**Kick-off: benchtop laboratory vacuum oven**

University, pharmacy and electronics laboratories ask us for a small vacuum oven. They dry, cure and degas samples that air or high heat would spoil. They own a vacuum pump already. We plan 400 ovens a year, at a middle price: cost matters, but not ahead of safety and a tight chamber.

**Load**
- Three levels, each for a tray 170 x 250 mm and 50 mm high, with up to 14 kg on each.
- With the levels taken out, one vessel 200 x 200 mm and 270 mm deep.
- The user must see the load under vacuum, and be protected if the window breaks.
- No paint, zinc or common grease where it can reach the samples.

**Performance**
- Set temperature from 40 to 200 °C, and 150 °C within 2.5 hours.
- Samples anywhere on the levels within 5% of the set temperature.
- 0.02 mbar with a suitable pump. Shut off, the pressure rises by less than 0.1 mbar in 30 minutes.

**Place and connections**
- At most 500 mm wide, 650 mm deep and 700 mm high, handles and ports included, hoses and plugs not.
- At most 45 kg, for two people to lift.
- 230 V, at most 1000 W, through an IEC C14 inlet.
- Pump hose of 3/8 inch bore, purge gas hose of 1/4 inch bore, and a spare KF25 port for the user's gauge.
- RS485 on a 9-pin D-sub socket.

**Safety and service**
- Designed to IEC 61010-1 and 61010-2-010. If temperature control fails, an independent limit, set by the user, must stop the heating.
- Sides and top no hotter than 60 °C.
- With the door open and the oven empty, 60 N down on the door's free edge must not tip it.
- Heating elements, sensors and safety devices must be replaceable without cutting or drilling anything.

# The design

**What the brief comes down to**

Full vacuum puts 0.101 N/mm² on every wall, for hours, while the walls are hot. No air inside carries heat to the samples. A user opens the door many times a day, and it must still seal at 0.02 mbar.

**Decisions**

1. **A square chamber, 228 x 228 x 304 mm.** It takes the 200 mm vessel with 14 mm each side for fingers. A round shell would need no ribs, but must be 283 mm in bore for a 200 mm square. The air's load on its door would rise from 5.8 to about 6.9 kN, the pump would empty 19 L instead of 16, and flat heaters wouldn't lie on its wall.

2. **Thin walls with hoops.** The shell is 2.5 mm stainless 304. Two hoops, 5 mm thick and 22 mm high, leave wall strips of 98 mm at most. Taken as clamped strips, they see 0.101 x 98² / (2 x 2.5²) = 78 MPa; at 300 °C the steel yields at about 110. Without hoops the whole side would reach about 340 MPa, beyond the steel's yield. Plain plate of about 5 mm would do, but adds some 6 kg, against 1.8 kg for the hoops. Two bars stiffen the back.

3. **Electrics below, not beside.** The hot box needs 50 mm of glass wool and a 20 mm air gap on each side, which makes the cabinet 422 mm wide. A control bay of 149 mm beside it would pass 570 mm; the limit is 500. Underneath, the bay also lies in the incoming cool air. Air enters the base, climbs between liner and skin through eight slots in the deck, and leaves high at the rear.

4. **The window itself is the seal's moving half.** A pane fixed in the door would need hinges and latch set true to the flange. Here a 12 mm tempered pane floats on four rods, with 3 mm of travel. Each spring (1 mm wire, 10 mm mean diameter, 8 coils) gives 1.1 N/mm and is pressed from 45 to 28 mm: 4 x 18.6 = 74 N. That starts the seal, and the air then adds 5.8 kN. On the 240 mm square bead the glass sees 0.287 x 0.101 x (240/12)² = 11.6 MPa, against a strength of 120 for tempered glass (EN 12150). A 3 mm polycarbonate shield in front is there to catch fragments and prevent burns. The pane's inner face has a clear, hard coating of tin oxide, which costs more than plain glass but sends most of the samples' radiation back.

5. **A latch that only has to beat the springs.** The hinges take part of the 74 N; the latch holds 74 x 216 / 404.5 = 40 N. A quarter-turn cam climbs a ramped keeper and ends on a flat land, where the springs can't turn it back. A guard on the keeper stops the handle from being turned upright while the door is just ajar.

6. **Heat from outside the vacuum.** Heated shelves would warm samples more evenly, but need live leads, sealed feedthroughs and plugs inside the chamber. We clamp four 200 W mica heaters to the side walls: 200 W over 18 x 6 cm is 1.9 W/cm². Aluminium spreaders, 1.5 mm thick, carry the heat round roof and floor. Shelves are anodised, so that they take up radiation. The price is evenness, as the check shows. The front spreaders stop 28 mm short of the flange, to spare the gasket.

7. **Three stacked shelves.** They are folded from 2 mm aluminium and stand on turned-in feet; the upper two leave 187 mm between the feet and 58 mm of height. Under a 14 kg tray a shelf sags about 1.6 mm (137 N on the middle 170 mm of a 215 mm span). It bends at 137/4 x (215 - 170/2) / 187 = 24 MPa; even soft 5052 yields only at about 75 MPa at 200 °C. They lift out, and nothing stays behind to clean round.

8. **Carrying the chamber.** Four thin legs, which leak little heat, stand over two folded rails under the deck. The rear rail takes most: about 520 N with full shelves and the door's push. At each leg 260 N x 134 mm = 35 N·m, on a section modulus of about 340 mm³, gives about 100 MPa; DC01 yields at 140 or more.

9. **Layers against overheating.** A capillary thermostat, 50 to 270 °C, works apart from the controller. Behind it stand two manual-reset cut-outs of 390 °C in series, one on each left heater, so that one still watches if either heater fails.

10. **Valves on the front, tubes behind.** A ball valve with a 7 mm bore opens to the pump. A needle valve bleeds in air or gas. Both have 316 bodies and shut plastic against metal. The needle is bronze, which doesn't gall in a stainless thread.

11. **Front feet well forward.** At 90° the door's edge is 458 mm ahead of the front feet, so 60 N makes 27 N·m. The feet stand only 28 mm behind the cabinet's front, screwed into 2.5 mm plates.

**Making 400 a year**

- Cabinet, liner, door and chamber: laser-cut sheet, mostly folded. It needs no press tools, and changes cost little. Clinch nuts give threads in thin sheet.
- Right side: a sheet of its own, since a U with legs this deep strikes the brake's ram.
- Chamber: TIG welded in a fixture, tight seams on the vacuum side. The flange is cut from 6 mm plate, then faced to 5 mm and grooved after welding, which removes the distortion.
- Ports, valves, spindle and rods: turned, some with milled flats or side ports.
- Gasket: compression moulded in one piece, as a spliced corner could leak.
- Controller bezel and case: injection moulded. At this volume the tools weigh on the price; they buy a clean front and a flame-retardant housing.
- Bought: glass, heaters, wool, hinges, thermostat, cut-outs, relay, power supply, gauge, switch, inlet, tube nuts and ferrules, KF25 closure.

**Order of assembly**

1. Weld the chamber, face the flange, passivate, test for leaks.
2. Clamp on spreaders, heaters, probe and cut-outs.
3. Lay the floor wool on the deck, pass the chamber's leads through and bolt it on; add front frame, most of the other wool and liner.
4. Fit out the base, then valves, controller and instruments on the control panel. Join panel, base and hot box.
5. Push the thermostat's phial up into its clip; fit tubes, wires, the last wool and hatches.
6. Lower the right side, then the cover; close the rear.
7. Push on the gasket, fit the keeper, hang the finished door.
8. Test earth, insulation, pressure rise and limit.

**Check against the brief**

- Trays, vessel and 14 kg a level: met.
- View of the load: met. Protection from a broken pane: to be tested.
- No paint, zinc or common grease near samples: met by the choice of materials. Purge gas does pass the bronze needle.
- 40 to 200 °C: to be tested.
- 150 °C within 2.5 hours: to be tested; we estimate 115 minutes.
- Samples within 5%: **missed**. Behind plain glass, we estimate, those nearest the window would lie 8 to 14% low. At 200 °C radiation brings about 20 W/m²K to plain glass and 3.5 to the coated face, but from the pane to the room only about 5 gets through. In series that makes 4.0 against 2.1, so the coating about halves the loss and leaves those samples 4 to 7% low. Measurements on loaded levels must show how much is left and how to win it back; hotter walls, for one, would share the error between front and rear. The model has no remedy for this rest yet.
- 0.02 mbar, and rise under 0.1 mbar: to be tested. Side walls and glass are worked out above; hoops and back need a proof test, hot.
- Size: met, at 446 mm wide with the handle turned, 583 deep, and 597 high with the feet 10 mm out.
- 45 kg: to be weighed; we estimate under 40.
- 230 V, 1000 W: met, at 800 W of heaters and a 15 W supply.
- Hoses, KF25, C14 and RS485: met.
- IEC 61010 and independent limit: fitted, to be tested. With the relay shorted, the thermostat failed and one heater dead, we expect the cut-outs to act with heaters at about 430 °C, close to their rating of 450. If a trial of this fault takes them past it, cut-outs of a lower temperature or heaters of a higher rating must be chosen.
- 60 °C skin: to be tested.
- 60 N on the open door: to be tested; we estimate 87 N at 90°. At 180° the edge hangs 457 mm beyond the right feet; that position is still to be worked out, and tested too.
- Service without cutting or drilling: met, though the two right heaters need the door and all the outer skins off. Plain cable ties round the capillary and the leads of heaters, probe, cut-outs and gauge would have to be cut, so all ties are releasable, and narrow enough for the 4 mm slots of their mounts.
- Middle price: not costed.

One more open point: with full shelves the rails sink, and we expect the gasket's top to move back by almost 1 mm. The floating glass must follow it, so the pressure rise is to be tested with full shelves too. If it is too high, the rails must be made stiffer.

design.py (build123d, millimetres) builds the pieces and their assembly, and ends with product, the parts list, where each made piece names the folder of its shop programs. Part 1 of 5:

FILE: design.py
"""Benchtop laboratory vacuum oven, 16 litres."""
import math
from collections import namedtuple

from build123d import *


# Datum of the cabinet's sheets: on the bench, under the middle of the front edge. Chamber and door pieces lie about the chamber's axis.
RIGHT, BACK, UP = Vector(1, 0, 0), Vector(0, 1, 0), Vector(0, 0, 1)
LEFT, FRONT, DOWN = -RIGHT, -BACK, -UP
SIDES = (-1, 1)
ON, UNDER = (Align.CENTER, Align.CENTER, Align.MIN), (Align.CENTER, Align.CENTER, Align.MAX)
CLEAR = {3: 3.4, 4: 4.5, 5: 5.5, 6: 6.6}
PITCH = {3: 0.5, 4: 0.7, 5: 0.8, 6: 1}
CLINCH_HOLE = {3: 4.2, 4: 5.4, 5: 6.4, 6: 8.7}
WASHER_T, PANEL_WASHER_T, SHORT_SHANK = 0.8, 0.5, 0.75

# Cabinet
WIDTH, DEPTH, HEIGHT = 422, 424, 587
FOOT_H, FOOT_D, FOOT_HEX, FOOT_STEM = 10, 25, 4, 20  # screwed right in
FOOT_X, FRONT_FOOT_Y = 186, 28
FOOT_PLATE_W, FOOT_PLATE_YS, FOOT_PLATE_T = 42, (5, 63), 2.5
COVER_T, SKIN_T, CHASSIS_T, REAR_T, LINER_T = 0.8, 1, 1.2, 0.6, 0.5
HALF = WIDTH / 2
INNER = HALF - COVER_T
FRONT_RETURN, RETURN = 12, 16  # flanges round the cover's front and rear edges
DECK_Z, DECK_FLANGE = 159, 20
FLOOR_Z, BAY_TOP = FOOT_H + CHASSIS_T, DECK_Z - CHASSIS_T
BASE_LIP, BASE_FLANGE, BASE_LEDGE, PANEL_FLANGE = 16, 25, 12, 12
POST_X, POST_W, POST_FLANGE, POST_TAB, POST_OFF = 174, 30, 26, 31.5, 158
RAIL_L, RAIL_W, RAIL_H, RAIL_END_GAP = 386, 30, 24, 0.3
REAR_Y = DEPTH - COVER_T  # outside of the base's rear wall
RELIEF_Z = 145  # foot of the slit under the cover's front flange
SKIRT_Z = FOOT_H + 2 * CHASSIS_T  # the sides end where the base's rounded edge begins, so that lifting hands bear on that
HOOK_L, HOOK_Y, HOOK_LAP, HOOK_RAMP, HOOK_GRIP = 396, 212, 14, 6, 9  # the strip that hooks each side behind the base's flange
HOOK_SET, HOOK_FLARE = CHASSIS_T + 0.6, 1.8
SIDE_SCREW_YZ = [(y, 147.5) for y in (56, 225, 394)]
TOP_LAP, TOP_LAP_Y = 18, (63, 406)  # the top's flange inside the right side
TOP_SCREW_YZ = [(y, HEIGHT - 10) for y in (76, 234, 392)]
PANEL_SCREW_LOW = [(s * 155.5, 20.5) for s in SIDES]
PANEL_SCREW_HIGH = [(s * 155.5, 148) for s in SIDES]
REAR_SCREW_X, REAR_SCREW_ZS = 202, (185, 368, 551)
PORT_GAP_X, PORT_GAP_Y, PORT_GAP_Z = (5, 172), 30, 26  # opening of rear wall and deck that the lines go in by
PORT_SCREW_XZ = [(x, z) for x in (PORT_GAP_X[0] - 10, PORT_GAP_X[1] + 10) for z in (35, 135)]
VENT_W = 4  # air slots

# Chamber
AXIS_Z = 373
BORE, BORE_DEPTH, BORE_R, WALL = 228, 304, 8, 2.5
MOUTH_Y = 48
FLANGE_W, FLANGE_T = 264, 5  # faced from plate of 6 on the welded chamber
SHELL = BORE + 2 * WALL
BACK_Y = MOUTH_Y + BORE_DEPTH
BACK_OUT = BACK_Y + WALL
HOOP_W, HOOP_T, HOOP_YS = 277, 5, (147, 249)
HOOP_LAP, HOOP_ROOT_GAP, SEAM_RELIEF = 12, 1.2, 3  # the stepped welds between a hoop's quarters
BAR_X, BAR_H, BAR_T = 38, 20, 3
LEG_X, LEG_W, LEG_T = 75, 40, 3
LEG_H, LEG_FOOT, LEG_BOLT = 90, 24, 15.5
LEG_XY = [(s * LEG_X, y) for y in HOOP_YS for s in SIDES]
VACUUM_PORT, VENT_PORT, GAUGE_PORT, KF_PORT = (-80, 87), (80, -83), (-80, -83), (0, 67)  # from the axis
KF_Y, KF_D, KF_TUBE, KF_BORE, KF_RECESS, KF_RIM, KF_WEB = 454, 40, 28, 24, 26.2, 3, 3.9  # ISO 2861 KF25
KF_SLOPE, KF_RECESS_DEPTH = math.tan(math.radians(15)), 2.5
GASKET_T, GASKET_LIP_T, GASKET_LIP = 2.5, 2, 8
LIP_ROOM = 6  # from the flange's back to the front frame: bolt play and weld shrinkage take 2 at most
DUST_LIP, DUST_LIP_T = 5, 1  # the gasket's thin skirt, which closes that gap
BEAD_W, BEAD_R = 240, 3
GROOVE_W, GROOVE_DEPTH = 4, 2.5  # in the flange, for the rib behind the bead
FIN = [(2, 0.4), (10, 3), (10, 4.2), (2, 1.9)]  # the soft sealing fin: out from the bead's middle, and off the gasket's face
SHELF_W, SHELF_D, SHELF_T = 219, 280, 2
SHELF_Y, SHELF_LOW, SHELF_PITCH = 62, 19, 60
LOW_FOOT, TALL_FOOT = 10, 16

# Heating. Aluminium spreaders wrap all three bays between flange, hoops and back. The front and rear pairs carry the heaters,
# since door and back lose most; the middle pair follows the whole chamber, and carries the control probe and the limit's phial.
HEATER_L, HEATER_W, HEATER_T, HEATER_STUDS, CLAMP_T = 180, 60, 3, 90, 0.8
SPREADER_W, FRONT_SPREADER_W, SPREADER_T, SPREADER_YS = 88, 62, 1.5, (112, 200.5, 302.5)
SPREADER_GAP, SPREADER_STUD_X, HEAVY_WASHER_T = 14, 20, 1.6  # each pair parts over the seams in roof and floor
HEATER_OFF, SENSOR_OFF = 12, -30  # along y, from a wide spreader's middle
HEATER_YS = (SPREADER_YS[0], SPREADER_YS[2] + HEATER_OFF)
SPREADER_X, SENSOR_Y, PROBE_Y = SHELL / 2 + SPREADER_T, SPREADER_YS[1] + SENSOR_OFF, SPREADER_YS[1] + HEATER_OFF
BULB_D, BULB_L, BULB_Z, BULB_STUD = 6, 80, -40, 10
PROBE_D, PROBE_W, PROBE_L, PROBE_BARREL = 4, 12, 26, 18
CUTOUT_STUDS, CUTOUT_EYE, CUTOUT_D, CUTOUT_TABS, CUTOUT_TAB_Z = 50, 6, 16, 9, 12  # one on each left heater: if either heater fails, the other still watches
OUTLET, CHAMBER_BOND_XZ = 10, (-106, -127.5)
STUD_FOOT, STUD_FOOT_T, STUD_HOLE, CLIP_T = 5.5, 0.5, 7, 0.6
LEAD_X, LEAD_YS, LEAD_BORE, OPEN_BORE, GROMMET_WALL, GROMMET_RIM = 128, (106, HEATER_YS[1]), 5, 10, 2, 2.5
LEAD_XY = [(-LEAD_X, PROBE_Y), *[(LEAD_X, y) for y in LEAD_YS]]  # grommets for the probe's lead and the right heaters' sleeved leads
LOOM_XY, CAPILLARY_XY = [(-LEAD_X, y) for y in LEAD_YS], (-SPREADER_X - BULB_D / 2, SENSOR_Y - BULB_STUD)  # these let lugs and the phial pass
GROMMETS = [(LEAD_XY, LEAD_BORE), ([*LOOM_XY, CAPILLARY_XY], OPEN_BORE)]

# Front frame, wool and liner
FRAME_Y, FRAME_OPENING = MOUTH_Y + FLANGE_T + LIP_ROOM, FLANGE_W + 4
FRAME_TOP, FRAME_EDGE_Y, FRAME_SILL = HEIGHT - 2, 2, 22
FRAME_SCREW_XY = [(s * 148, FRAME_Y - 13) for s in SIDES]
JACKET, WOOL_T, NECK_WOOL_T, RIB_WOOL_T, WELD_ROOM = HOOP_W + 1, 50, 20, 10, 5
WOOL_Y, WOOL_END = FRAME_Y + SKIN_T, BACK_OUT + RIB_WOOL_T
LINER_X = JACKET / 2 + WOOL_T
LINER_Z, LINER_END, LINER_FLANGE = AXIS_Z + LINER_X, WOOL_END + WOOL_T - SKIN_T, 16
LINER_L, LINER_MID = LINER_END - WOOL_Y, (LINER_END + WOOL_Y) / 2
LINER_FIX_OUT, RIVET_D, RIVET_HOLE = 9, 3.2, 3.4
LINER_FIX_X = LINER_X + LINER_FIX_OUT
LINER_FIX_ZS, LINER_FOOT_YS, LINER_TOP_YS, LINER_TOP_Z = (205, 310, 490), (-134, 0, 134), (-120, 120), LINER_Z + 8
HATCH_W, HATCH_TOP, HATCH_LAP = JACKET + 14, AXIS_Z + JACKET / 2 + 2, 18  # the opening in the liner's back
HATCH_Y, HATCH_SCREW_ZS = LINER_END + SKIN_T, (260, 470)
SIDE_HATCH, SIDE_HATCH_Z, SIDE_HATCH_LAP, TAPPING_PILOT = (312, 244), 356, 16, 2.2  # the opening in each of the liner's sides
SIDE_HATCH_SCREWS = [(s * (SIDE_HATCH[0] + SIDE_HATCH_LAP) / 2, z) for s in SIDES for z in (-115, 0, 115)]
FLUE_YS, FLUE_L, FLUE_W = (-100, -40, 40, 100), 50, 7
WOOL_DENSITY = 48e-6  # g/mm3

# Door
DOOR_H, DOOR_Y, DOOR_GAP = HEIGHT - DECK_Z, -56, 5
WINDOW, WINDOW_R = 193, 20
DOOR_IN, DOOR_INNER, INNER_PANEL_T = DOOR_Y + SKIN_T, HALF - SKIN_T, 0.6
INNER_PANEL_Y = -DOOR_GAP - INNER_PANEL_T
REVEAL, SHIELD, SHIELD_R, SHIELD_T, TAPE_T = 198, 220, 10, 3, 1
STIFFENER_L, STIFFENER_FLANGE, DOOR_SCREW_XS = 410, 22, (-192, 192)
GLASS_W, GLASS_H, GLASS_T, PAD_T, PAD_L = 276, 296, 12, 2, 264
GLASS_Y = MOUTH_Y - GASKET_T - BEAD_R - GLASS_T
CARRIER_T, CARRIER_L, CARRIER_FRONT, CARRIER_LAP = 1.5, 332, 18, 8
GLASS_CLIP_T, CLIP_SCREWS = 1.2, [(x, 12) for x in (-110, 0, 110)]  # from the glass's edge
PAD_GRIP = 0.25  # each lip is drawn so far into the glass
PAD_SECTION = [(PAD_GRIP, 0), (PAD_GRIP, -CARRIER_LAP), (-PAD_T, -CARRIER_LAP), (-PAD_T, PAD_T - 1), (1 - PAD_T, PAD_T)]
PAD_SECTION += [(GLASS_T - y, z) for y, z in reversed(PAD_SECTION)]
CARRIER_Y = GLASS_Y - PAD_T - CARRIER_T
ROD_X, ROD_Z, ROD_D, ROD_COLLAR, FLOAT_OUT = 154, 139, 8, 4, 3
ROD_FLATS, ROD_FOOT, ROD_TIP = 13, 7, 9  # M5 at both ends
ROD_XZ = [(a * ROD_X, b * ROD_Z) for b in (1, -1) for a in SIDES]
ROD_L = CARRIER_Y + CARRIER_T + FLOAT_OUT + DOOR_GAP
SPRING_D, SPRING_WIRE, SPRING_COILS, SPRING_FREE = 11, 1, 8, 45
SPRING_L = CARRIER_Y + DOOR_GAP - ROD_COLLAR
HINGE_L, HINGE_LEAF, HINGE_T, KNUCKLE_D, HINGE_ZS = 50, 27, 2, 10, (-180, 180)
HINGE_X, HINGE_Y, HINGE_HOLE_Y, HINGE_HOLE_Z = HALF + KNUCKLE_D / 2, -DOOR_GAP / 2, 18, 15
HINGE_SCREW_ZS = [z + s * HINGE_HOLE_Z for z in HINGE_ZS for s in SIDES]
DOUBLER_T, DOUBLER_HOLES = 2, [(HINGE_Y - HINGE_HOLE_Y - DOOR_IN, s * HINGE_HOLE_Z) for s in SIDES]
BRACKET_T, BRACKET_H, BRACKET_FOOT = 2.5, 60, 50  # behind the cabinet's hinge leaves

# Latch
LATCH_X, LATCH_Z = -188.5, 378
PLATE_L, PLATE_W, PLATE_END, PLATE_T, PLATE_SCREWS = 75, 21, 13.5, 8, 54
BOSS_L, BOSS_H, HUB_D, HUB_H, WAVE_GAP = 30, 25, 20, 30, 0.5
WAVE_SEAT, WAVE_SEAT_DEPTH = 16.2, 2  # the wave spring's counterbore in the hub
GRIP_L, GRIP_W, GRIP_END, GRIP_H = 73, 20, 13, 27.5
GRIP_FLARE = [(9.5, 15.5), (15.5, 19.5), (37.5, 21.5)]  # radius and height of its underside, from the neck out
GRIP_PIN, GRIP_BORE, PLATE_THREAD, PLATE_DRILLED = 9, 18, 5.3, 6.4
SPINDLE_D, SPINDLE_BAR, SPINDLE_STUD, PIN_D, LATCH_TURN = 10, 12, 11, 3, 90
STOP_DEPTH, STOP_PIN_Z, STOP_PIN_ANGLE = 4.5, 2.5, 135
GRIP_PIN_Z = HUB_H + WAVE_GAP + GRIP_PIN
CAM_Y, CAM_T, CAM_W, CAM_REACH, CAM_FLATS, CAM_EDGE_R = 22, 5, 16, 34, 7, 2
BUSH_D = 13.6  # the spindle's rear bearing, in the inner panel
KEEPER_X, KEEPER_WEB, KEEPER_SCREW_Z, KEEPER_TOP = 8, 41, 56, 64  # from the spindle
KEEPER_T, KEEPER_W, KEEPER_SCREW_XS, KEEPER_DOUBLER_T = 3, 32, (4, 16), 2.5
KEEPER_SEAT = FRAME_Y - KEEPER_DOUBLER_T
KEEPER_DOUBLER, LATCH_DOUBLER = (52, 36, 90), (40, 30, 100)  # angles: the leg under the load, the other leg, the length
RAMP_Z, RAMP_L, RAMP_ANGLE, GUARD_Y = 26, 17, 20, -2
RUN, PIN_HOLE, REAM = 0.05, PIN_D - 0.02, 0.2  # running clearance, off the shaft; reamed seat of a pressed pin; what a reamer takes

# Control panel
OVERLAY_W, OVERLAY_Z, OVERLAY_R, OVERLAY_T = 412, (16.5, 154), 10, 0.5
CONTROL_Z, LAMP_Z, LAMP_HOLE = 85.5, 42.5, 8
SWITCH_X, CONTROLLER_X, DIAL_X, GAUGE_X, VALVE_X = -172, -92, 0, 79.5, 155.5
VACUUM_Z, VENT_Z = 45.5, 124
SWITCH_CUT, DIN_CUT, GAUGE_CUT = (22, 30), (92, 45), (36, 36)  # controller: IEC 61554, 1/8 DIN
ROCKER_TILT = 11
DIAL_D, DIAL_HUB, DIAL_ZERO, DIAL_SWEEP = 31, 19, 240, 295
DIAL_SET, DIAL_DOTS, DOT_CIRCLE, TICK_CIRCLE = -47, 9, 28, 20
DIAL_Z, DIAL_RIM_Z, DIAL_SLOT, DIAL_SLOT_Z, DIAL_SLOT_X = (-7, 7), 3, 2, 2.8, -6
DIAL_SHAFT, DIAL_FLAT, DIAL_SHAFT_Z = 6, 1.6, 1  # the thermostat's D-shaft, 6 x 4.6
DIAL_BORE, DIAL_RELIEF, DIAL_RELIEF_XY = 5.85, 2, [(-DIAL_FLAT, s * 2.5) for s in SIDES]  # a push fit, relieved at the flat's edges
STANDOFF_X, STANDOFF_L, STANDOFF_D, STAT_PLATE_T, STAT_SCREWS = 37, 10, 7.1, 1.5, 28

# Controller, from the middle of its seat on the overlay
BEZEL, BEZEL_FACE = (100, 52.5, 54.5), (94, 45.5, 49)  # length, and height round the display and round the keys
BEZEL_H, BEZEL_STEP, LAND = 16, (-3, 2), 0.8
DISPLAY_X, DISPLAY, DISPLAY_BEVEL = -21.5, (37.5, 36.5), 30
FILTER_X, FILTER, FILTER_T = DISPLAY_X - 1, (42, 40.5), 0.5
KEY_XS, KEY_ROW, KEY_LARGE, KEY_SMALL = (9.5, 23.25, 37), 10.7, 11, 9
CASE_L, CASE_WALL, CASE_RIM = 85, 2, (95, 47.6, 49.6)
CASE_RIM_T, DRAFT, RIB_DRAFT = 3.5, 1, 0.6
CASE, CASE_R = [size - 0.5 for size in DIN_CUT], 5
CASE_ROOM = [size - 2 * CASE_WALL for size in CASE]
SNAP_XS, SNAP_W, SNAP_Z, SNAP_OUT = (-25, 25), 6, 2.2, 0.7
SNAP_SILL, SNAP_ANGLE = 1.5, 35  # the barbs' backs slope, so that a firm pull frees the bezel
PLUG_WINDOW, ROOT_R, COVE_R = (66, 15), 0.6, 0.8
GUIDE, LEDGE_L, NIB_L = (4, 1.9), 45, 6  # the main board slides in on two ledges and under two nibs
BOARD_T, DISPLAY_BOARD, DISPLAY_BOARD_TOP, DIGIT_ROW = 1.6, (86, 39.5), 6, 8.5
HEADER_PINS, HEADER_PITCH, HEADER_REACH = 12, 2.54, 4
MAIN_BOARD, MAIN_BOARD_TOP, MAIN_BOARD_FRONT = (84, 85), -HEADER_PITCH / 2, 2.5
BOARD_SCREWS, BOARD_HOLE = [(x, s * 16.3) for x in (1.5, 30) for s in SIDES], 2.4
STRAP_T, STRAP_W, STRAP_Y, STRAP_SCREWS = 1.2, 14, -12, 60
STRAP_FOOT, STRAP_SQUEEZE = 4, 0.7  # rubber under the strap's legs, and how far its screws squeeze it
STRAP_EDGE, STRAP_END = DIN_CUT[0] / 2 + 1 + STRAP_T, STRAP_SQUEEZE - STRAP_FOOT - OVERLAY_T - CHASSIS_T

# Compression fittings for inch tube (7/16-20 and 9/16-20 nuts)
Tube = namedtuple("Tube", "d wall bend thread flats bore boss spigot union")
SMALL, LARGE = Tube(6.35, 0.9, 14, 11.11, 14.3, 4.5, 14, 10, 16), Tube(9.53, 0.9, 19, 14.29, 17.5, 7, 18, 13, 19)
FITTING_PITCH, SOCKET, CONE, NOSE = 1.27, 8, 2.4, 11
NUT_GRIP, NUT_BACK, FERRULE_BACK, PORT_L = 7, 6.5, 3, 19
NUT_ROOM = 10  # straight tube behind each nut, for it to run off its thread
NOSE_RELIEF, NOSE_RELIEF_DEPTH, SOCKET_PLAY = 2.5, 0.9, 0.1
PORT_Y, UNION_HEX, UNION_STUD, UNION_NUT = BACK_OUT + PORT_L, 7, 10, 6
BARB_L, BARB_PITCH, BARB_RAMP, BARB_H = 22, 5, 3, 0.6
UNION_SEAT = NOSE + UNION_HEX
UNION_Y, UNION_L = REAR_Y - UNION_SEAT, UNION_SEAT + UNION_STUD + BARB_L
PUMP_XZ, INLET_XZ = (87, VACUUM_Z), (80, VENT_Z)

# Ball valve, from its seat on the panel's back
BALL_D, BALL_Z, BALL_BODY_D = 15, -22, 38
BALL_BODY_Z, BALL_FLAT, BALL_MOUTH = (-7, -37), 14, -50
BALL_END, BALL_INLET, BALL_INLET_Z, BALL_SLOT, BALL_SLOT_Z = 6.4, 7.2, 3.7, 3.1, 4.6  # heights from the ball's centre
SEAT_D, SEAT_BORE, SEAT_FACE, SEAT_RIM, SEAT_BACK = 14, 7.5, 4.5, 6, 8  # each seat lies in a recess from SEAT_RIM to SEAT_BACK
SEAT_RING, SEAT_SPIGOT, SEAT_NIP = 11, 10, 0.04  # an O-ring round its spigot presses each seat onto the ball, which beds in so far
RETAINER_THREAD, RETAINER_L, RETAINER_FLATS = 18, 19, 24
RETAINER_HEX, GLAND_D, GLAND_DEPTH = 6, 22, 1.15
STEM_D, STEM_TOP, STEM_RING_Z = 8, 30, -6
STEM_PIN_Z, STEM_FLAT, STEM_FLAT_L = 10, 3.2, 8
TANG_T, TANG_Z, TANG_L = 3, -17.2, 3
BALL_NECK, BALL_NECK_L, BALL_TOP, BALL_WASHER = 16, 6, 14, 22
BALL_TURN, BALL_SET_Z, STOP_SLOT = 90, 19, 3.1
STEM_RELIEF, STEM_RELIEF_Z, LEAD_IN = 9.2, 7.5, 1.7  # the stem's O-ring passes the stop slot free, and meets its bore by a cone of 20 degrees
# The stem's pin meets the floor of its slot, at the relief's edge, at both ends of its quarter turn.
STOP_FLOOR = STEM_RELIEF / 2 * math.cos(math.radians(BALL_TURN / 2) + math.asin(PIN_D / STEM_RELIEF))
FINE_PITCH, RUN_OUT, RING_GROOVE, RING_DEPTH = 1, 1.5, 2, 1.2  # both valves: neck and retainer threads; grooves for O-rings of 1.5
KNOB_D, KNOB_T, KNOB_Z = 46, 26, 34
KNOB_NECK, KNOB_SKIRT, KNOB_BORE_Z = 28, 37, 31

# Needle valve, likewise
NEEDLE_BODY_D, NEEDLE_BODY_L, NEEDLE_FLAT, NEEDLE_PORT_Z, NEEDLE_MOUTH = 32, 28, 14, -16, -40
NEEDLE_STEP_D, NEEDLE_STEP_Z = 24, -6
NEEDLE_NECK, NEEDLE_NECK_L, NEEDLE_THREAD, NEEDLE_PITCH, NEEDLE_TURNS = 12, 10, 8, 0.75, 3
NEEDLE_BORE, NEEDLE_SEAT_Z, NEEDLE_SEAT_D, NEEDLE_RING_Z = 6, -21.5, 4, -8.5  # the O-ring, 6.6 across, passes the thread's core free
NEEDLE_STEM, NEEDLE_TOP, NEEDLE_SET_Z, NEEDLE_WASHER = 5, 23.5, 20, 17
NEEDLE_TAPPED, NEEDLE_CORE_Z, NEEDLE_REAMED = -1.2, -2.5, -13
NEEDLE_SEAT_L, NEEDLE_SET_FLAT, NEEDLE_SET_L = 2.5, 2, 5
TIP_D, TIP_POINT, TIP_ANGLE, TIP_SHOULDER, TIP_SHANK, TIP_SHANK_L = 4.8, 2.4, 30, 1.5, 3.5, 4  # the soft tip, from the seat
NEEDLE_LAND, NEEDLE_SHOULDER = NEEDLE_RING_Z - 3.5, NEEDLE_NECK_L - NEEDLE_TURNS * NEEDLE_PITCH
CAP_FLATS, CAP_DEPTH, CAP_T, CAP_HOLE, CAP_RELIEF = 15, 5, 2, 5.2, 12.2
VENT_KNOB_ROOF = NEEDLE_NECK_L + CAP_T + 0.5
VENT_KNOB_D, VENT_KNOB_Z, VENT_DISC_D, DISC_T = 21, (2.7, 26), 17.5, 0.5

# Gauge and the electrics in the base
GAUGE_BEZEL, GAUGE_BODY, GAUGE_FACE = 40, 30, 5
GAUGE_BACK, CONNECTOR_L, CONNECTOR_STUD = -32, 16, 7
G_EIGHTH, G_PITCH, G_CORE, G_TAPPED, G_DRILLED = 9.73, 0.907, 8.8, 8, 10  # ISO 228 G1/8 ports of gauge and vent valve
GAUGE_WINDOW, GAUGE_WINDOW_Y = (27, 11), 4.5
SINK_XY, SINK_L, SINK_W, SINK_H = (25, 280), 70, 50, 25
SINK_SEAT, SINK_FOOT, SINK_SCREWS = 5, 2.5, 66
RELAY_SCREWS, RELAY_POLES, RELAY_POLE_Z = 47.5, (28, 46), 17
SUPPLY_XY, SUPPLY_L, SUPPLY_SCREWS = (32, 185), 62.5, 39
SUPPLY_STRIP, SUPPLY_PITCH, SUPPLY_POLE_Z = 12, 7.6, 11
SUPPLY_POLES = ("V+", "V-", "PE", "N", "L")
TERMINAL_XY, TERMINAL_W, TERMINAL_H, TERMINAL_PITCH = (-100, 314), 26, 18, 8
TERMINAL_POLE_Z, TERMINAL_SCREWS, BRIDGE_X = 10, 124, 3
TERMINAL_WAYS = ("L1", "L2", "L3", "LIMIT", "LINK", "SAFE", "H1", "N1", "H2", "N2", "H3", "N3", "H4", "N4")
WAY_Y = {way: (k - (len(TERMINAL_WAYS) - 1) / 2) * TERMINAL_PITCH for k, way in enumerate(TERMINAL_WAYS)}
TAB, LUG_T, M4_NUT_H = (6.3, 0.8, 9), 0.8, 3.2  # DIN 46244 tabs; ring and fork lugs
SWITCH_DEPTH, SWITCH_TABS, LAMP_DEPTH = 20, (11, 14), 28
STAT_DEPTH, STAT_TAB_PITCH, STAT_TAB_Y = 30, 13, -8
EARTH_XY = [(-125, 395), (-148, 310), (-40, 350)]  # the supply's own, the hot box's, and that of panel and power supply
PANEL_BOND_XZ, DECK_BOND_XY = (-140, 52), (-150, 165)
LUGS = (1, 2, 2, 1, 1, 1)  # on each of these studs, and on the chamber's
MOUNT_W, MOUNT_H, RAIL_TIE_XS, RAIL_TIE_Z = 19, 4.5, (95, 0, -95), 10
MOUNT_XY = [(-188, 310), (-188, 200), (-160, 100), *[(-145, y) for y in (250, 175)], (-168, 275),  # inlet, left front and left rear looms
            (-105, 85), *[(-48, y) for y in (130, 230, 290)], (15, 135), *[(78, y) for y in (200, 325)], (5, 372)]  # mains, control
DECK_MOUNT_XY = [(DIAL_X, 88), (-85, 175)]  # under the deck: capillary, probe lead
MAINS_XZ, MAINS_SCREWS, MAINS_CUT, MAINS_DEPTH = (-150, 60), 36, (27.5, 31.5), 19  # IEC 60320 C14 with fuse drawer
MAINS_TABS = {"L": (8, 6), "N": (-8, 6), "PE": (0, -8)}
DATA_XZ, DATA_SCREWS, DATA_CUT, DATA_DEPTH = (-60, 60), 25, (20, 11.4), 7  # D-sub 9, IEC 60807-3 shell E
DATA_SHELL, JACK_HOLE, JACK_THREAD, JACK_PITCH, JACK_STUD, JACK_POST = (19.3, 10.7), 3.1, 2.84, 0.635, 6.4, 4.8  # jack posts 4-40 UNC
DATA_PINS = {str(k + 1): (2.77 * (k % 5 - 2 + k // 5 / 2), 2.84 * (k // 5 - 0.5)) for k in range(9)}


def facing(point, way):
    """The place at a point whose z runs the given way."""
    way = Vector(way)
    return Location(Plane(point, x_dir=BACK if abs(way.X) > 0.5 else RIGHT, z_dir=way))


def across(y):
    """The x, z plane at depth y; its normal points to the front."""
    return Plane.XZ.offset(-y)


def bent(points, t, r=None):
    """Section of a folded sheet: the metal lies left of the path, with inside radius r (t if left out)."""
    path = [Vector(p) for p in points]
    ways = [(b - a).normalized() for a, b in zip(path, path[1:])]
    lefts = [Vector(-w.Y, w.X) for w in ways]
    corners = [p + (m + n) * (t / (1 + m.dot(n))) for p, m, n in zip(path[1:], lefts, lefts[1:])]
    with BuildSketch() as section:
        Polygon(*path, path[-1] + lefts[-1] * t, *corners[::-1], path[0] + lefts[0] * t, align=None)
        for p, q, u, v in zip(path[1:], corners, ways, ways[1:]):
            inside, outside = (q, p) if u.cross(v).Z > 0 else (p, q)
            fillet(section.vertices().sort_by_distance(inside)[0], r or t)
            fillet(section.vertices().sort_by_distance(outside)[0], (r or t) + t)
    return section.sketch


def flange(start, end, back, out, length, t, mitre=(False, False)):
    """A square flange with its bend. start to end is the outside corner; the parent sheet lies toward back and ends 2 t from it."""
    start, end = Vector(start), Vector(end)
    way = (end - start).normalized()
    section = Plane(start, x_dir=back, z_dir=back.cross(out)) * bent([(0, length), (0, 0), (3 * t, 0)], t)
    with BuildPart() as part:
        extrude(section, (end - start).length, dir=way)
        for cut, corner, inward in zip(mitre, (start, end), (way, -way)):
            if cut:
                split(bisect_by=Plane(corner + out * 2 * t, z_dir=inward - out))
    return part.part


def turned(*points):
    """Half section (radius, height) of a turned piece, to revolve about z."""
    with BuildSketch(Plane.XZ) as section:
        Polygon(*points, align=None)
    return section.sketch


def circles(plane, points, d):
    """Round holes of one size."""
    with BuildSketch(plane) as sketch:
        with Locations(*points):
            Circle(d / 2)
    return sketch.sketch


def hexagon(flats, z=0):
    with BuildSketch(Plane.XY.offset(z)) as sketch:
        RegularPolygon(flats / 2, 6, major_radius=False)
    return sketch.sketch


def mouth_ring(y, outside, inside=0):
    """A square or square ring whose corners are concentric with the chamber's."""
    with BuildSketch(across(y)) as sketch:
        RectangleRounded(outside, outside, BORE_R + (outside - BORE) / 2)
        if inside:
            RectangleRounded(inside, inside, BORE_R + (inside - BORE) / 2, mode=Mode.SUBTRACT)
    return sketch.sketch


def barrel(length, width, end):
    """Outline of the handle's plate and grip: bowed flanks and square ends."""
    with BuildSketch() as sketch:
        with BuildLine():
            for s in SIDES:
                ThreePointArc((s * end / 2, -length / 2), (s * width / 2, 0), (s * end / 2, length / 2))
                Line((-end / 2, s * length / 2), (end / 2, s * length / 2))
        make_face()
        fillet(sketch.vertices(), 1.5)
    return sketch.sketch


def socket(tube, mouth=0, way=1, length=NOSE):
    """Profile points of a compression fitting's socket and threaded nose, from the bore out to the foot of the thread's relief."""
    r, crest, root = (tube.d + SOCKET_PLAY) / 2, tube.thread / 2, tube.thread / 2 - NOSE_RELIEF_DEPTH
    steps = [(tube.bore / 2, -SOCKET), (r, -SOCKET), (r, -CONE), (r + 0.9, 0), (root, 0), (crest, -NOSE_RELIEF_DEPTH),
             (crest, NOSE_RELIEF - length), (root, NOSE_RELIEF - length), (root, -length)]
    return [(radius, mouth + way * z) for radius, z in steps]


def stud(d, pitch, shoulder, tip):
    """Profile points of an outside thread, from the relief at its shoulder to the chamfer at its tip."""
    way, depth = math.copysign(1, tip - shoulder), 0.75 * pitch
    relief = shoulder + way * 2 * pitch
    return [(d / 2 - depth, shoulder), (d / 2 - depth, relief), (d / 2, relief), (d / 2, tip - way * depth), (d / 2 - depth, tip)]


def collar(flats, start, end):
    """Profile points over hexagon bar: a chamfer of 30 degrees on its corners at each face."""
    inner, outer = flats / 2 - 0.25, flats * 0.6
    drop = math.copysign((outer - inner) * math.tan(math.radians(30)), end - start)
    return [(inner, start), (outer, start + drop), (outer, end - drop), (inner, end)]


def ring_groove(r, bore, z):
    """Profile points, upward, of the O-ring's groove in a stem of radius r."""
    low, high, root = z - RING_GROOVE / 2, z + RING_GROOVE / 2, bore / 2 - RING_DEPTH
    return [(r, low), (root, low), (root, high), (r, high)]


def d_shape(size, r):
    """Outline of a D-sub's shell, which is as wide as its size over its rounded corners."""
    with BuildSketch() as sketch:
        Trapezoid(size[0] + 2 * r * (1 / math.tan(math.radians(40)) - 1), size[1], 80)
        fillet(sketch.vertices(), r)
    return sketch.sketch


def on_back(port):
    """x and z in the cabinet of a port in the chamber's back."""
    return port[0], AXIS_Z + port[1]


# ---- Cabinet

def make_base():
    t, edge = CHASSIS_T, INNER - 2 * CHASSIS_T
    section = [(t, FOOT_H + BASE_LIP), (t, FOOT_H), (REAR_Y, FOOT_H), (REAR_Y, BAY_TOP), (REAR_Y - BASE_LEDGE, BAY_TOP)]
    floor, rear = Plane.XY.offset(FOOT_H), across(REAR_Y)
    with BuildPart() as part:
        extrude(Plane.YZ * bent(section, t), edge, both=True)
        for s in SIDES:
            add(flange((s * INNER, PANEL_FLANGE + 1, FOOT_H), (s * INNER, REAR_Y - 3, FOOT_H), LEFT * s, UP, BASE_FLANGE, t))
        with Locations((PORT_GAP_X[0], REAR_Y, PORT_GAP_Z)):
            Box(PORT_GAP_X[1] - PORT_GAP_X[0], BASE_LEDGE, DECK_Z, align=(Align.MIN, Align.MAX, Align.MIN), mode=Mode.SUBTRACT)
        for plane, points, d in (
            (floor, FOOT_XY, CLEAR[6]),
            (floor, SUPPLY_SCREW_XY, CLEAR[3]),
            (floor, SINK_SCREW_XY + TERMINAL_SCREW_XY, 4),
            (across(2 * t), PANEL_SCREW_LOW, CLINCH_HOLE[3]),
            (rear, PORT_SCREW_XZ, CLINCH_HOLE[4]),
            (rear, MAINS_SCREW_XZ, CLEAR[3]),
            (rear, DATA_SCREW_XZ, JACK_HOLE),
        ):
            extrude(circles(plane, points, d), t, mode=Mode.SUBTRACT)
        with BuildSketch(floor):
            with Locations((135, 230)), GridLocations(0, 12, 1, 20):
                SlotOverall(60, VENT_W)
        extrude(amount=t, mode=Mode.SUBTRACT)
        with BuildSketch(rear):
            with Locations(MAINS_XZ):
                RectangleRounded(*MAINS_CUT, 2)
            with Locations(DATA_XZ):
                add(d_shape(DATA_CUT, 3), rotation=180)
            with Locations((-105, 118)), GridLocations(12, 0, 13, 1):
                SlotOverall(40, VENT_W, rotation=90)
        extrude(amount=t, mode=Mode.SUBTRACT)
    return part.part


def make_post():
    """Takes a corner of the deck down to the base; the rear ones hold a foot's nut. About the foot of its web, which faces inward."""
    t, high, edge = CHASSIS_T, BAY_TOP - FLOOR_Z, POST_W / 2
    with BuildPart() as part:
        extrude(Plane.XZ * bent([(POST_TAB, high), (0, high), (0, 0), (POST_TAB, 0)], t), edge - 2 * t, both=True)
        extrude(Plane.XY.offset(2 * t) * bent([(POST_FLANGE, edge), (0, edge), (0, -edge), (POST_FLANGE, -edge)], t), high - 4 * t)
        with BuildSketch(Plane.YZ.offset(POST_FLANGE)):  # the flanges run on past the bends, and bear on floor and deck
            with Locations((0, high / 2)), GridLocations(POST_W - t, 0, 2, 1):
                Rectangle(t, high)
        extrude(amount=2.5 * t - POST_FLANGE)
        extrude(circles(Plane.XY, [(FOOT_X - POST_X, 0)], CLINCH_HOLE[6]), t, mode=Mode.SUBTRACT)
        extrude(circles(Plane.XY.offset(high), [(LINER_FIX_X - POST_X, 0)], CLINCH_HOLE[4]), -t, mode=Mode.SUBTRACT)
    return part.part


def make_foot_plate():
    """About a front foot, which stands well forward against the open door's weight. It takes the foot's load to the pan's flanges and the post."""
    front, rear = FOOT_PLATE_YS
    with BuildPart() as part:
        with BuildSketch(), Locations((0, (front + rear) / 2 - FRONT_FOOT_Y)):
            RectangleRounded(FOOT_PLATE_W, rear - front, 3)
        extrude(amount=FOOT_PLATE_T)
        Hole(CLINCH_HOLE[6] / 2)
    return part.part


def make_deck():
    t, end, under = CHASSIS_T, REAR_Y - 3, Plane.XY.offset(BAY_TOP)
    with BuildPart() as part:
        extrude(Plane.YZ * bent([(end, DECK_Z), (t, DECK_Z), (t, DECK_Z - DECK_FLANGE)], t), INNER - 2 * t, both=True)
        for s in SIDES:
            add(flange((s * INNER, PANEL_FLANGE + 1, DECK_Z), (s * INNER, end, DECK_Z), LEFT * s, DOWN, DECK_FLANGE, t))
        extrude(circles(Plane.YZ, SIDE_SCREW_YZ, CLINCH_HOLE[4]), HALF, both=True, mode=Mode.SUBTRACT)
        for plane, points, d in (
            (across(2 * t), PANEL_SCREW_HIGH, CLINCH_HOLE[3]),
            (under, FRAME_SCREW_XY, CLINCH_HOLE[4]),
            (under, LEG_BOLT_XY, CLEAR[6]),
            (under, LINER_FOOT_XY, RIVET_HOLE),
            (under, DECK_SCREW_XY, CLEAR[4]),
            *[(under, points, bore + 2 * GROMMET_WALL) for points, bore in GROMMETS],
        ):
            extrude(circles(plane, points, d), t, mode=Mode.SUBTRACT)
        with BuildSketch(under):
            with Locations(*[(s * LINER_FIX_X, LINER_MID + y) for s in SIDES for y in FLUE_YS]):
                SlotOverall(FLUE_L, FLUE_W, rotation=90)
            with Locations((sum(PORT_GAP_X) / 2, end)):
                RectangleRounded(PORT_GAP_X[1] - PORT_GAP_X[0], 2 * PORT_GAP_Y, 5)
        extrude(amount=t, mode=Mode.SUBTRACT)
    return part.part


def make_deck_rail():
    """Carries two of the chamber's legs across to the deck's side flanges. Its web stops short of the flues and the liner's rivets."""
    t, edge = CHASSIS_T, RAIL_W / 2
    top, bottom = -2.5 * t, t - DECK_FLANGE
    with BuildPart() as part:
        extrude(Plane.YZ * bent([(edge, -RAIL_H), (edge, 0), (-edge, 0), (-edge, -RAIL_H)], t), RAIL_L / 2, both=True)
        with BuildSketch(Plane.YZ):  # the flanges run on past the web, and are welded to the deck's
            with Locations((0, (top + bottom) / 2)), GridLocations(RAIL_W - t, 0, 2, 1):
                Rectangle(t, top - bottom)
        extrude(amount=INNER - t - RAIL_END_GAP, both=True)
        with GridLocations(2 * LEG_X, 0, 2, 1):
            Hole(CLEAR[6] / 2)
        extrude(circles(Plane.XZ, [(x, -RAIL_TIE_Z) for x in RAIL_TIE_XS], 5), edge, both=True, mode=Mode.SUBTRACT)  # for cable ties
    return part.part


def panel_openings(more=0, ball=BALL_NECK, needle=NEEDLE_NECK):
    """What the control panel is pierced for; the overlay's openings are larger, so that the valves' nuts clamp steel alone."""
    with BuildSketch() as sketch:
        for x, size in ((SWITCH_X, SWITCH_CUT), (CONTROLLER_X, DIN_CUT), (GAUGE_X, GAUGE_CUT)):
            with Locations((x, CONTROL_Z)):
                Rectangle(size[0] + more, size[1] + more)
        for points, d in (
            ([(CONTROLLER_X, LAMP_Z), (DIAL_X, LAMP_Z)], LAMP_HOLE + more),
            ([(DIAL_X, CONTROL_Z)], DIAL_HUB + 2),
            ([(VALVE_X, VACUUM_Z)], ball + 0.3 + more),
            ([(VALVE_X, VENT_Z)], needle + 0.3 + more),
            (PANEL_SCREW_LOW + PANEL_SCREW_HIGH, CLEAR[3]),
        ):
            with Locations(*points):
                Circle(d / 2)
    return Plane.XZ * sketch.sketch


def make_control_panel():
    section = [(-INNER, PANEL_FLANGE), (-INNER, 0), (INNER, 0), (INNER, PANEL_FLANGE)]
    with BuildPart() as part:
        extrude(Plane.XY.offset(FOOT_H) * bent(section, CHASSIS_T), BAY_TOP - FOOT_H)
        extrude(panel_openings(), -CHASSIS_T, mode=Mode.SUBTRACT)
        extrude(circles(Plane.XZ, STANDOFF_XZ, STANDOFF_D), -CHASSIS_T, mode=Mode.SUBTRACT)
    return part.part


def make_overlay():
    """The limit dial's scale, ticks and dots that grow with the heat, is cut down to the panel's paint."""
    step = DIAL_SWEEP / DIAL_DOTS
    with BuildPart() as part:
        with BuildSketch(Plane.XZ):
            with Locations((0, sum(OVERLAY_Z) / 2)):
                RectangleRounded(OVERLAY_W, OVERLAY_Z[1] - OVERLAY_Z[0], OVERLAY_R)
            with Locations((DIAL_X, CONTROL_Z)):
                with PolarLocations(TICK_CIRCLE, 2 * DIAL_DOTS + 1, DIAL_ZERO, -DIAL_SWEEP, endpoint=True):
                    Rectangle(4, 0.6, mode=Mode.SUBTRACT)
                for k in range(1, DIAL_DOTS + 1):
                    with PolarLocations(DOT_CIRCLE, 1, DIAL_ZERO - k * step):
                        Circle(1 + 0.4 * k, mode=Mode.SUBTRACT)
        extrude(amount=OVERLAY_T)
        extrude(panel_openings(1.1, BALL_WASHER, NEEDLE_WASHER), OVERLAY_T, mode=Mode.SUBTRACT)
    return part.part


def side_edges(s, top):
    """Front and rear flanges of one side of the cover, and the tongue that lies beside the control panel."""
    t, x = COVER_T, s * HALF
    with BuildPart() as part:
        add(flange((x, 0, DECK_Z), (x, 0, top), BACK, LEFT * s, FRONT_RETURN, t, (False, True)))
        add(flange((x, DEPTH, SKIRT_Z), (x, DEPTH, top), FRONT, LEFT * s, RETURN, t, (False, True)))
        extrude(circles(across(DEPTH), [(s * REAR_SCREW_X, z) for z in REAR_SCREW_ZS], CLINCH_HOLE[4]), t, mode=Mode.SUBTRACT)
        with Locations((x - s * t / 2, t, SKIRT_Z)):
            Box(t, 2 * t, RELIEF_Z - SKIRT_Z, align=ON)
    return part.part


def make_cover():
    """Left side and top. It lifts off with the door still hung, and lays the electrics open."""
    # The right side is a sheet of its own, since so deep a U strikes the brake's ram
    t, edge, (start, end) = COVER_T, HALF - 2.5 * COVER_T, TOP_LAP_Y
    with BuildPart() as part:
        extrude(across(2 * t) * bent([(HALF, HEIGHT), (-HALF, HEIGHT), (-HALF, SKIRT_Z)], t), DEPTH - 4 * t, dir=BACK)
        add(side_edges(-1, HEIGHT - 2.5 * t))
        for y, back, length in ((0, BACK, FRONT_RETURN), (DEPTH, FRONT, RETURN)):
            add(flange((-edge, y, HEIGHT), (edge, y, HEIGHT), back, DOWN, length, t, (True, True)))
        with Locations((HALF, (start + end) / 2, HEIGHT)):
            Box(8 * t, end - start + 2, t, align=UNDER, mode=Mode.SUBTRACT)
        add(flange((INNER, start, HEIGHT), (INNER, end, HEIGHT), LEFT, DOWN, TOP_LAP, t))
        extrude(circles(Plane.YZ, TOP_SCREW_YZ, CLINCH_HOLE[4]), HALF, mode=Mode.SUBTRACT)
        extrude(circles(Plane.YZ, SIDE_SCREW_YZ, CLEAR[4]), -HALF, mode=Mode.SUBTRACT)
    return part.part


def make_right_side():
    t, top = COVER_T, HEIGHT - COVER_T
    with BuildPart() as part:
        with Locations((HALF - t / 2, DEPTH / 2, SKIRT_Z)):
            Box(t, DEPTH - 4 * t, top - SKIRT_Z, align=ON)
        add(side_edges(1, top - 2.5 * t))
        extrude(circles(Plane.YZ, SIDE_SCREW_YZ + HINGE_SCREW_YZ + TOP_SCREW_YZ, CLEAR[4]), HALF, mode=Mode.SUBTRACT)
    return part.part


def make_side_hook():
    """The left one, on the side's inner face, about the top of the base's flange. It drops behind that flange as the side is lowered."""
    low = -HOOK_GRIP - HOOK_RAMP
    section = [(0, HOOK_RAMP + HOOK_LAP), (0, HOOK_RAMP), (HOOK_SET, 0), (HOOK_SET, -HOOK_GRIP), (HOOK_SET + HOOK_FLARE, low)]
    with BuildPart() as part:
        extrude(Plane.XZ * bent(section, COVER_T), HOOK_L / 2, both=True)
    return part.part


def make_rear_cover():
    low, high = DECK_Z - 3, HEIGHT - 2
    with BuildPart() as part:
        with BuildSketch(across(DEPTH)):
            with Locations((0, (low + high) / 2)):
                RectangleRounded(WIDTH - 4, high - low, 3)
            with Locations(on_back(KF_PORT)):
                Circle(KF_D / 2 + 1, mode=Mode.SUBTRACT)
            with Locations(*REAR_SCREW_XZ):
                Circle(CLEAR[4] / 2, mode=Mode.SUBTRACT)
            with Locations((0, 540)), GridLocations(12, 0, 29, 1):
                SlotOverall(50, VENT_W, rotation=90, mode=Mode.SUBTRACT)
        extrude(amount=-REAR_T)
    return part.part


def make_port_plate():
    low, high = FOOT_H + 4, DECK_Z - 4
    with BuildPart() as part:
        with BuildSketch(across(REAR_Y)):
            with Locations((sum(PORT_GAP_X) / 2, (low + high) / 2)):
                RectangleRounded(PORT_GAP_X[1] - PORT_GAP_X[0] + 38, high - low, 3)
            for points, d in ((PORT_SCREW_XZ, CLEAR[4]), ([PUMP_XZ], 14.6), ([INLET_XZ], 11.5)):
                with Locations(*points):
                    Circle(d / 2, mode=Mode.SUBTRACT)
        extrude(amount=-CHASSIS_T)
    return part.part


def make_front_frame():
    t, deep = SKIN_T, WOOL_Y - FRAME_EDGE_Y
    section = [(WOOL_Y - FRAME_SILL, DECK_Z), (WOOL_Y, DECK_Z), (WOOL_Y, FRAME_TOP), (WOOL_Y - FRAME_SILL, FRAME_TOP)]
    with BuildPart() as part:
        extrude(Plane.YZ * bent(section, t), INNER - 2 * t, both=True)
        for s in SIDES:
            add(flange((s * INNER, WOOL_Y, DECK_Z + 2.3 * t), (s * INNER, WOOL_Y, FRAME_TOP - 2.3 * t), LEFT * s, FRONT, deep, t))
        extrude(Pos(0, 0, AXIS_Z) * mouth_ring(WOOL_Y, FRAME_OPENING), t, mode=Mode.SUBTRACT)
        for plane, points, d in (
            (across(WOOL_Y), LINER_FIX_XZ, RIVET_HOLE),
            (across(WOOL_Y), KEEPER_SCREW_XZ, CLINCH_HOLE[4]),
            (Plane.XY.offset(DECK_Z), FRAME_SCREW_XY, CLEAR[4]),
            (Plane.YZ.offset(INNER - t), HINGE_SCREW_YZ, CLEAR[4]),
        ):
            extrude(circles(plane, points, d), t, mode=Mode.SUBTRACT)
    return part.part


def hinge_bracket(corner_z, way, holes):
    """Backs a hinge leaf in a corner of the front frame. Its foot is a gusset, which takes the door's moment into the sill or top flange."""
    x, front, rear = INNER - SKIN_T, FRAME_EDGE_Y + 1, FRAME_Y - 2
    toe, sill = x - BRACKET_FOOT, WOOL_Y - FRAME_SILL
    section = [(toe, corner_z), (x, corner_z), (x, corner_z + way * BRACKET_H)][::way]
    with BuildPart() as part:
        extrude(across(front) * bent(section, BRACKET_T), rear - front, dir=BACK)
        with BuildSketch(Plane.XY.offset(corner_z)):
            Polygon((toe, front), (x - 4 * BRACKET_T, front), (toe, sill), align=None)
        extrude(amount=BRACKET_T, both=True, mode=Mode.SUBTRACT)
        extrude(circles(Plane.YZ.offset(x), holes, CLINCH_HOLE[4]), -BRACKET_T, mode=Mode.SUBTRACT)
    return part.part


def make_lower_hinge_bracket():
    return hinge_bracket(DECK_Z + SKIN_T, 1, HINGE_SCREW_YZ[:2])


def make_upper_hinge_bracket():
    return hinge_bracket(FRAME_TOP - SKIN_T, -1, HINGE_SCREW_YZ[2:])


def make_liner_side():
    """The right one, about the middle of its foot; turned round, it is the left one."""
    t, end, high, out = LINER_T, LINER_L / 2, LINER_TOP_Z + 6 - DECK_Z, LINER_FIX_OUT
    with BuildPart() as part:
        extrude(Plane.XZ * bent([(0, high), (0, 0), (LINER_FLANGE, 0)], t), end - 2 * t, both=True)
        for s in SIDES:
            add(flange((0, s * end, 3), (0, s * end, high), FRONT * s, RIGHT, LINER_FLANGE, t))
        extrude(circles(Plane.XZ, [(out, z - DECK_Z) for z in LINER_FIX_ZS], RIVET_HOLE), end, both=True, mode=Mode.SUBTRACT)
        extrude(circles(Plane.YZ, [(y, LINER_TOP_Z - DECK_Z) for y in LINER_TOP_YS], RIVET_HOLE), t, mode=Mode.SUBTRACT)
        with BuildSketch():
            with Locations(*[(out, y) for y in LINER_FOOT_YS]):
                Circle(RIVET_HOLE / 2)
            with Locations(*[(out, s * POST_OFF) for s in SIDES]):
                Circle(CLEAR[4] / 2)
            with Locations(*[(out, y) for y in FLUE_YS]):
                SlotOverall(FLUE_L, FLUE_W, rotation=90)
        extrude(amount=t, mode=Mode.SUBTRACT)
        with BuildSketch(Plane.YZ), Locations((0, SIDE_HATCH_Z - DECK_Z)):
            RectangleRounded(*SIDE_HATCH, 5)
            with Locations(*SIDE_HATCH_SCREWS):
                Circle(TAPPING_PILOT / 2)
        extrude(amount=t, mode=Mode.SUBTRACT)
    return part.part

def make_side_hatch():
    """Comes off with its plug of wool, and lays two heaters open; on the left also probe, phial, cut-outs and the earth stud."""
    with BuildPart() as part:
        with BuildSketch():
            RectangleRounded(*[size + 2 * SIDE_HATCH_LAP for size in SIDE_HATCH], 3)
            with Locations(*SIDE_HATCH_SCREWS):
                Circle(CLEAR[3] / 2, mode=Mode.SUBTRACT)
        extrude(amount=LINER_T)
    return part.part


def make_liner_top():
    rise = LINER_TOP_Z - LINER_Z
    with BuildPart() as part:
        extrude(Plane.XZ * bent([(-LINER_X, rise + 6), (-LINER_X, 0), (LINER_X, 0), (LINER_X, rise + 6)], LINER_T), LINER_L / 2 - 0.5, both=True)
        extrude(circles(Plane.YZ, [(y, rise) for y in LINER_TOP_YS], RIVET_HOLE), LINER_X, both=True, mode=Mode.SUBTRACT)
    return part.part


def make_liner_back():
    with BuildPart() as part:
        with BuildSketch(across(LINER_END)):
            with Locations((0, (DECK_Z + LINER_Z + 1) / 2)):
                RectangleRounded(2 * (LINER_X + LINER_FLANGE), LINER_Z - DECK_Z, 2)
            with Locations((0, DECK_Z)):
                RectangleRounded(HATCH_W, 2 * (HATCH_TOP - DECK_Z), 5, mode=Mode.SUBTRACT)
            for points, d in ((LINER_FIX_XZ, RIVET_HOLE), (HATCH_SCREW_XZ, CLINCH_HOLE[3])):
                with Locations(*points):
                    Circle(d / 2, mode=Mode.SUBTRACT)
        extrude(amount=-SKIN_T)
    return part.part


def make_liner_hatch():
    """Comes out with the back wool through the rear cover's opening, and lays the ports' nuts open."""
    low, high = DECK_Z + 1, HATCH_TOP + HATCH_LAP
    with BuildPart() as part:
        with BuildSketch(across(HATCH_Y)):
            with Locations((0, (low + high) / 2)):
                RectangleRounded(HATCH_W + 2 * HATCH_LAP, high - low, 3)
            for points, d in (([on_back(KF_PORT)], KF_D + 2), (HATCH_SCREW_XZ, CLEAR[3])):
                with Locations(*points):
                    Circle(d / 2, mode=Mode.SUBTRACT)
        extrude(amount=-LINER_T)
    return part.part


# ---- Glass wool, which its supplier cuts to these outlines

def make_floor_wool():
    with BuildPart() as part:
        with BuildSketch():
            with Locations((0, LINER_MID)):
                Rectangle(2 * LINER_X, LINER_L)
            with Locations((0, LINER_END)):
                Rectangle(HATCH_W, 2 * (LINER_END - WOOL_END), mode=Mode.SUBTRACT)
            with Locations(*[(x, y - LEG_FOOT / 2) for x, y in LEG_XY]):
                Rectangle(LEG_W + 1, LEG_FOOT + 1, mode=Mode.SUBTRACT)
            for points, bore in GROMMETS:
                with Locations(*points):
                    Circle(bore / 2 + GROMMET_WALL + GROMMET_RIM + 0.5, mode=Mode.SUBTRACT)
        extrude(amount=AXIS_Z - JACKET / 2 - DECK_Z)
    return part.part


def make_side_wool():
    with BuildPart() as part:
        Box(WOOL_T, LINER_L, JACKET + WOOL_T, align=(Align.CENTER, Align.MIN, Align.MAX))
        with Locations((0, 0, LATCH_Z + KEEPER_SCREW_Z - LINER_Z)):  # room for the keeper's nuts
            Box(WOOL_T, 10, 24, mode=Mode.SUBTRACT)
        with Locations(*[(0, LINER_L, z - LINER_Z) for z in HATCH_SCREW_ZS]):  # and for the hatch's
            Box(WOOL_T, 12, 10, mode=Mode.SUBTRACT)
        with Locations((0, LINER_L / 2, SIDE_HATCH_Z - LINER_Z)):
            add(make_hatch_wool(), mode=Mode.SUBTRACT)
    return part.part


def make_hatch_wool():
    with BuildPart() as part:
        with BuildSketch(Plane.YZ):
            RectangleRounded(*SIDE_HATCH, 5)
        extrude(amount=WOOL_T / 2, both=True)
    return part.part


def make_top_wool():
    with BuildPart() as part:
        Box(JACKET, LINER_L, WOOL_T, align=(Align.CENTER, Align.MIN, Align.MAX))
    return part.part


def make_neck_wool():
    """One of four strips that close the heater jacket behind the front frame."""
    with BuildPart() as part:
        with Locations((-SHELL / 2, 0, SHELL / 2)):
            Box((JACKET + SHELL) / 2, NECK_WOOL_T, (JACKET - SHELL) / 2, align=Align.MIN)
    return part.part


def make_rib_wool():
    """Stands clear of the welds round the bars and ports."""
    with BuildPart() as part:
        with BuildSketch(Plane.XZ):
            Rectangle(JACKET, JACKET)
            with GridLocations(2 * BAR_X, 0, 2, 1):
                Rectangle(BAR_T + 2 * WELD_ROOM, BORE + 2 * WELD_ROOM, mode=Mode.SUBTRACT)
            for points, d in (([VENT_PORT, GAUGE_PORT], SMALL.boss), ([VACUUM_PORT], LARGE.boss), ([KF_PORT], KF_D)):
                with Locations(*points):
                    Circle(d / 2 + WELD_ROOM, mode=Mode.SUBTRACT)
        extrude(amount=-RIB_WOOL_T)
    return part.part


def make_back_wool():
    """Grooved for the rear bars, and slit where the three lines run down."""
    with BuildPart() as part:
        with BuildSketch(Plane.XZ):
            with Locations((0, DECK_Z)):
                Rectangle(JACKET, AXIS_Z + JACKET / 2 - DECK_Z, align=(Align.CENTER, Align.MIN))
            with Locations(on_back(KF_PORT)):
                Circle(KF_D / 2 + 0.5, mode=Mode.SUBTRACT)
            for start, end in (VACUUM_RUN, VENT_RUN, GAUGE_RUN):
                SlotCenterPoint((Vector(start) + Vector(end)) / 2, end, 11, mode=Mode.SUBTRACT)
                with Locations(start):
                    Circle(11, mode=Mode.SUBTRACT)
        extrude(amount=-WOOL_T)
        with Locations((0, 0, AXIS_Z)), GridLocations(2 * BAR_X, 0, 2, 1):
            Box(BAR_T + 2, 2 * (BAR_H - RIB_WOOL_T), BORE, mode=Mode.SUBTRACT)
    return part.part


# ---- Chamber

def make_chamber_half():
    """A side wall with half of roof and floor, lying on its side; the seams run clear of heaters and spreaders."""
    edge = SHELL / 2
    with BuildPart() as part:
        extrude(Plane.XZ * bent([(-edge, 0), (-edge, -edge), (edge, -edge), (edge, 0)], WALL, BORE_R), BORE_DEPTH - FLANGE_T, dir=BACK)
    return part.part


def make_chamber_back():
    with BuildPart() as part:
        extrude(mouth_ring(0, SHELL), -WALL)
        for points, d in (([VENT_PORT, GAUGE_PORT], SMALL.spigot), ([VACUUM_PORT], LARGE.spigot), ([KF_PORT], KF_TUBE)):
            extrude(circles(Plane.XZ, points, d + 0.2), -WALL, mode=Mode.SUBTRACT)
    return part.part


def make_chamber_flange():
    with BuildPart() as part:
        extrude(mouth_ring(0, FLANGE_W, BORE), -FLANGE_T)
        extrude(mouth_ring(0, BEAD_W + GROOVE_W, BEAD_W - GROOVE_W), -GROOVE_DEPTH, mode=Mode.SUBTRACT)
    return part.part
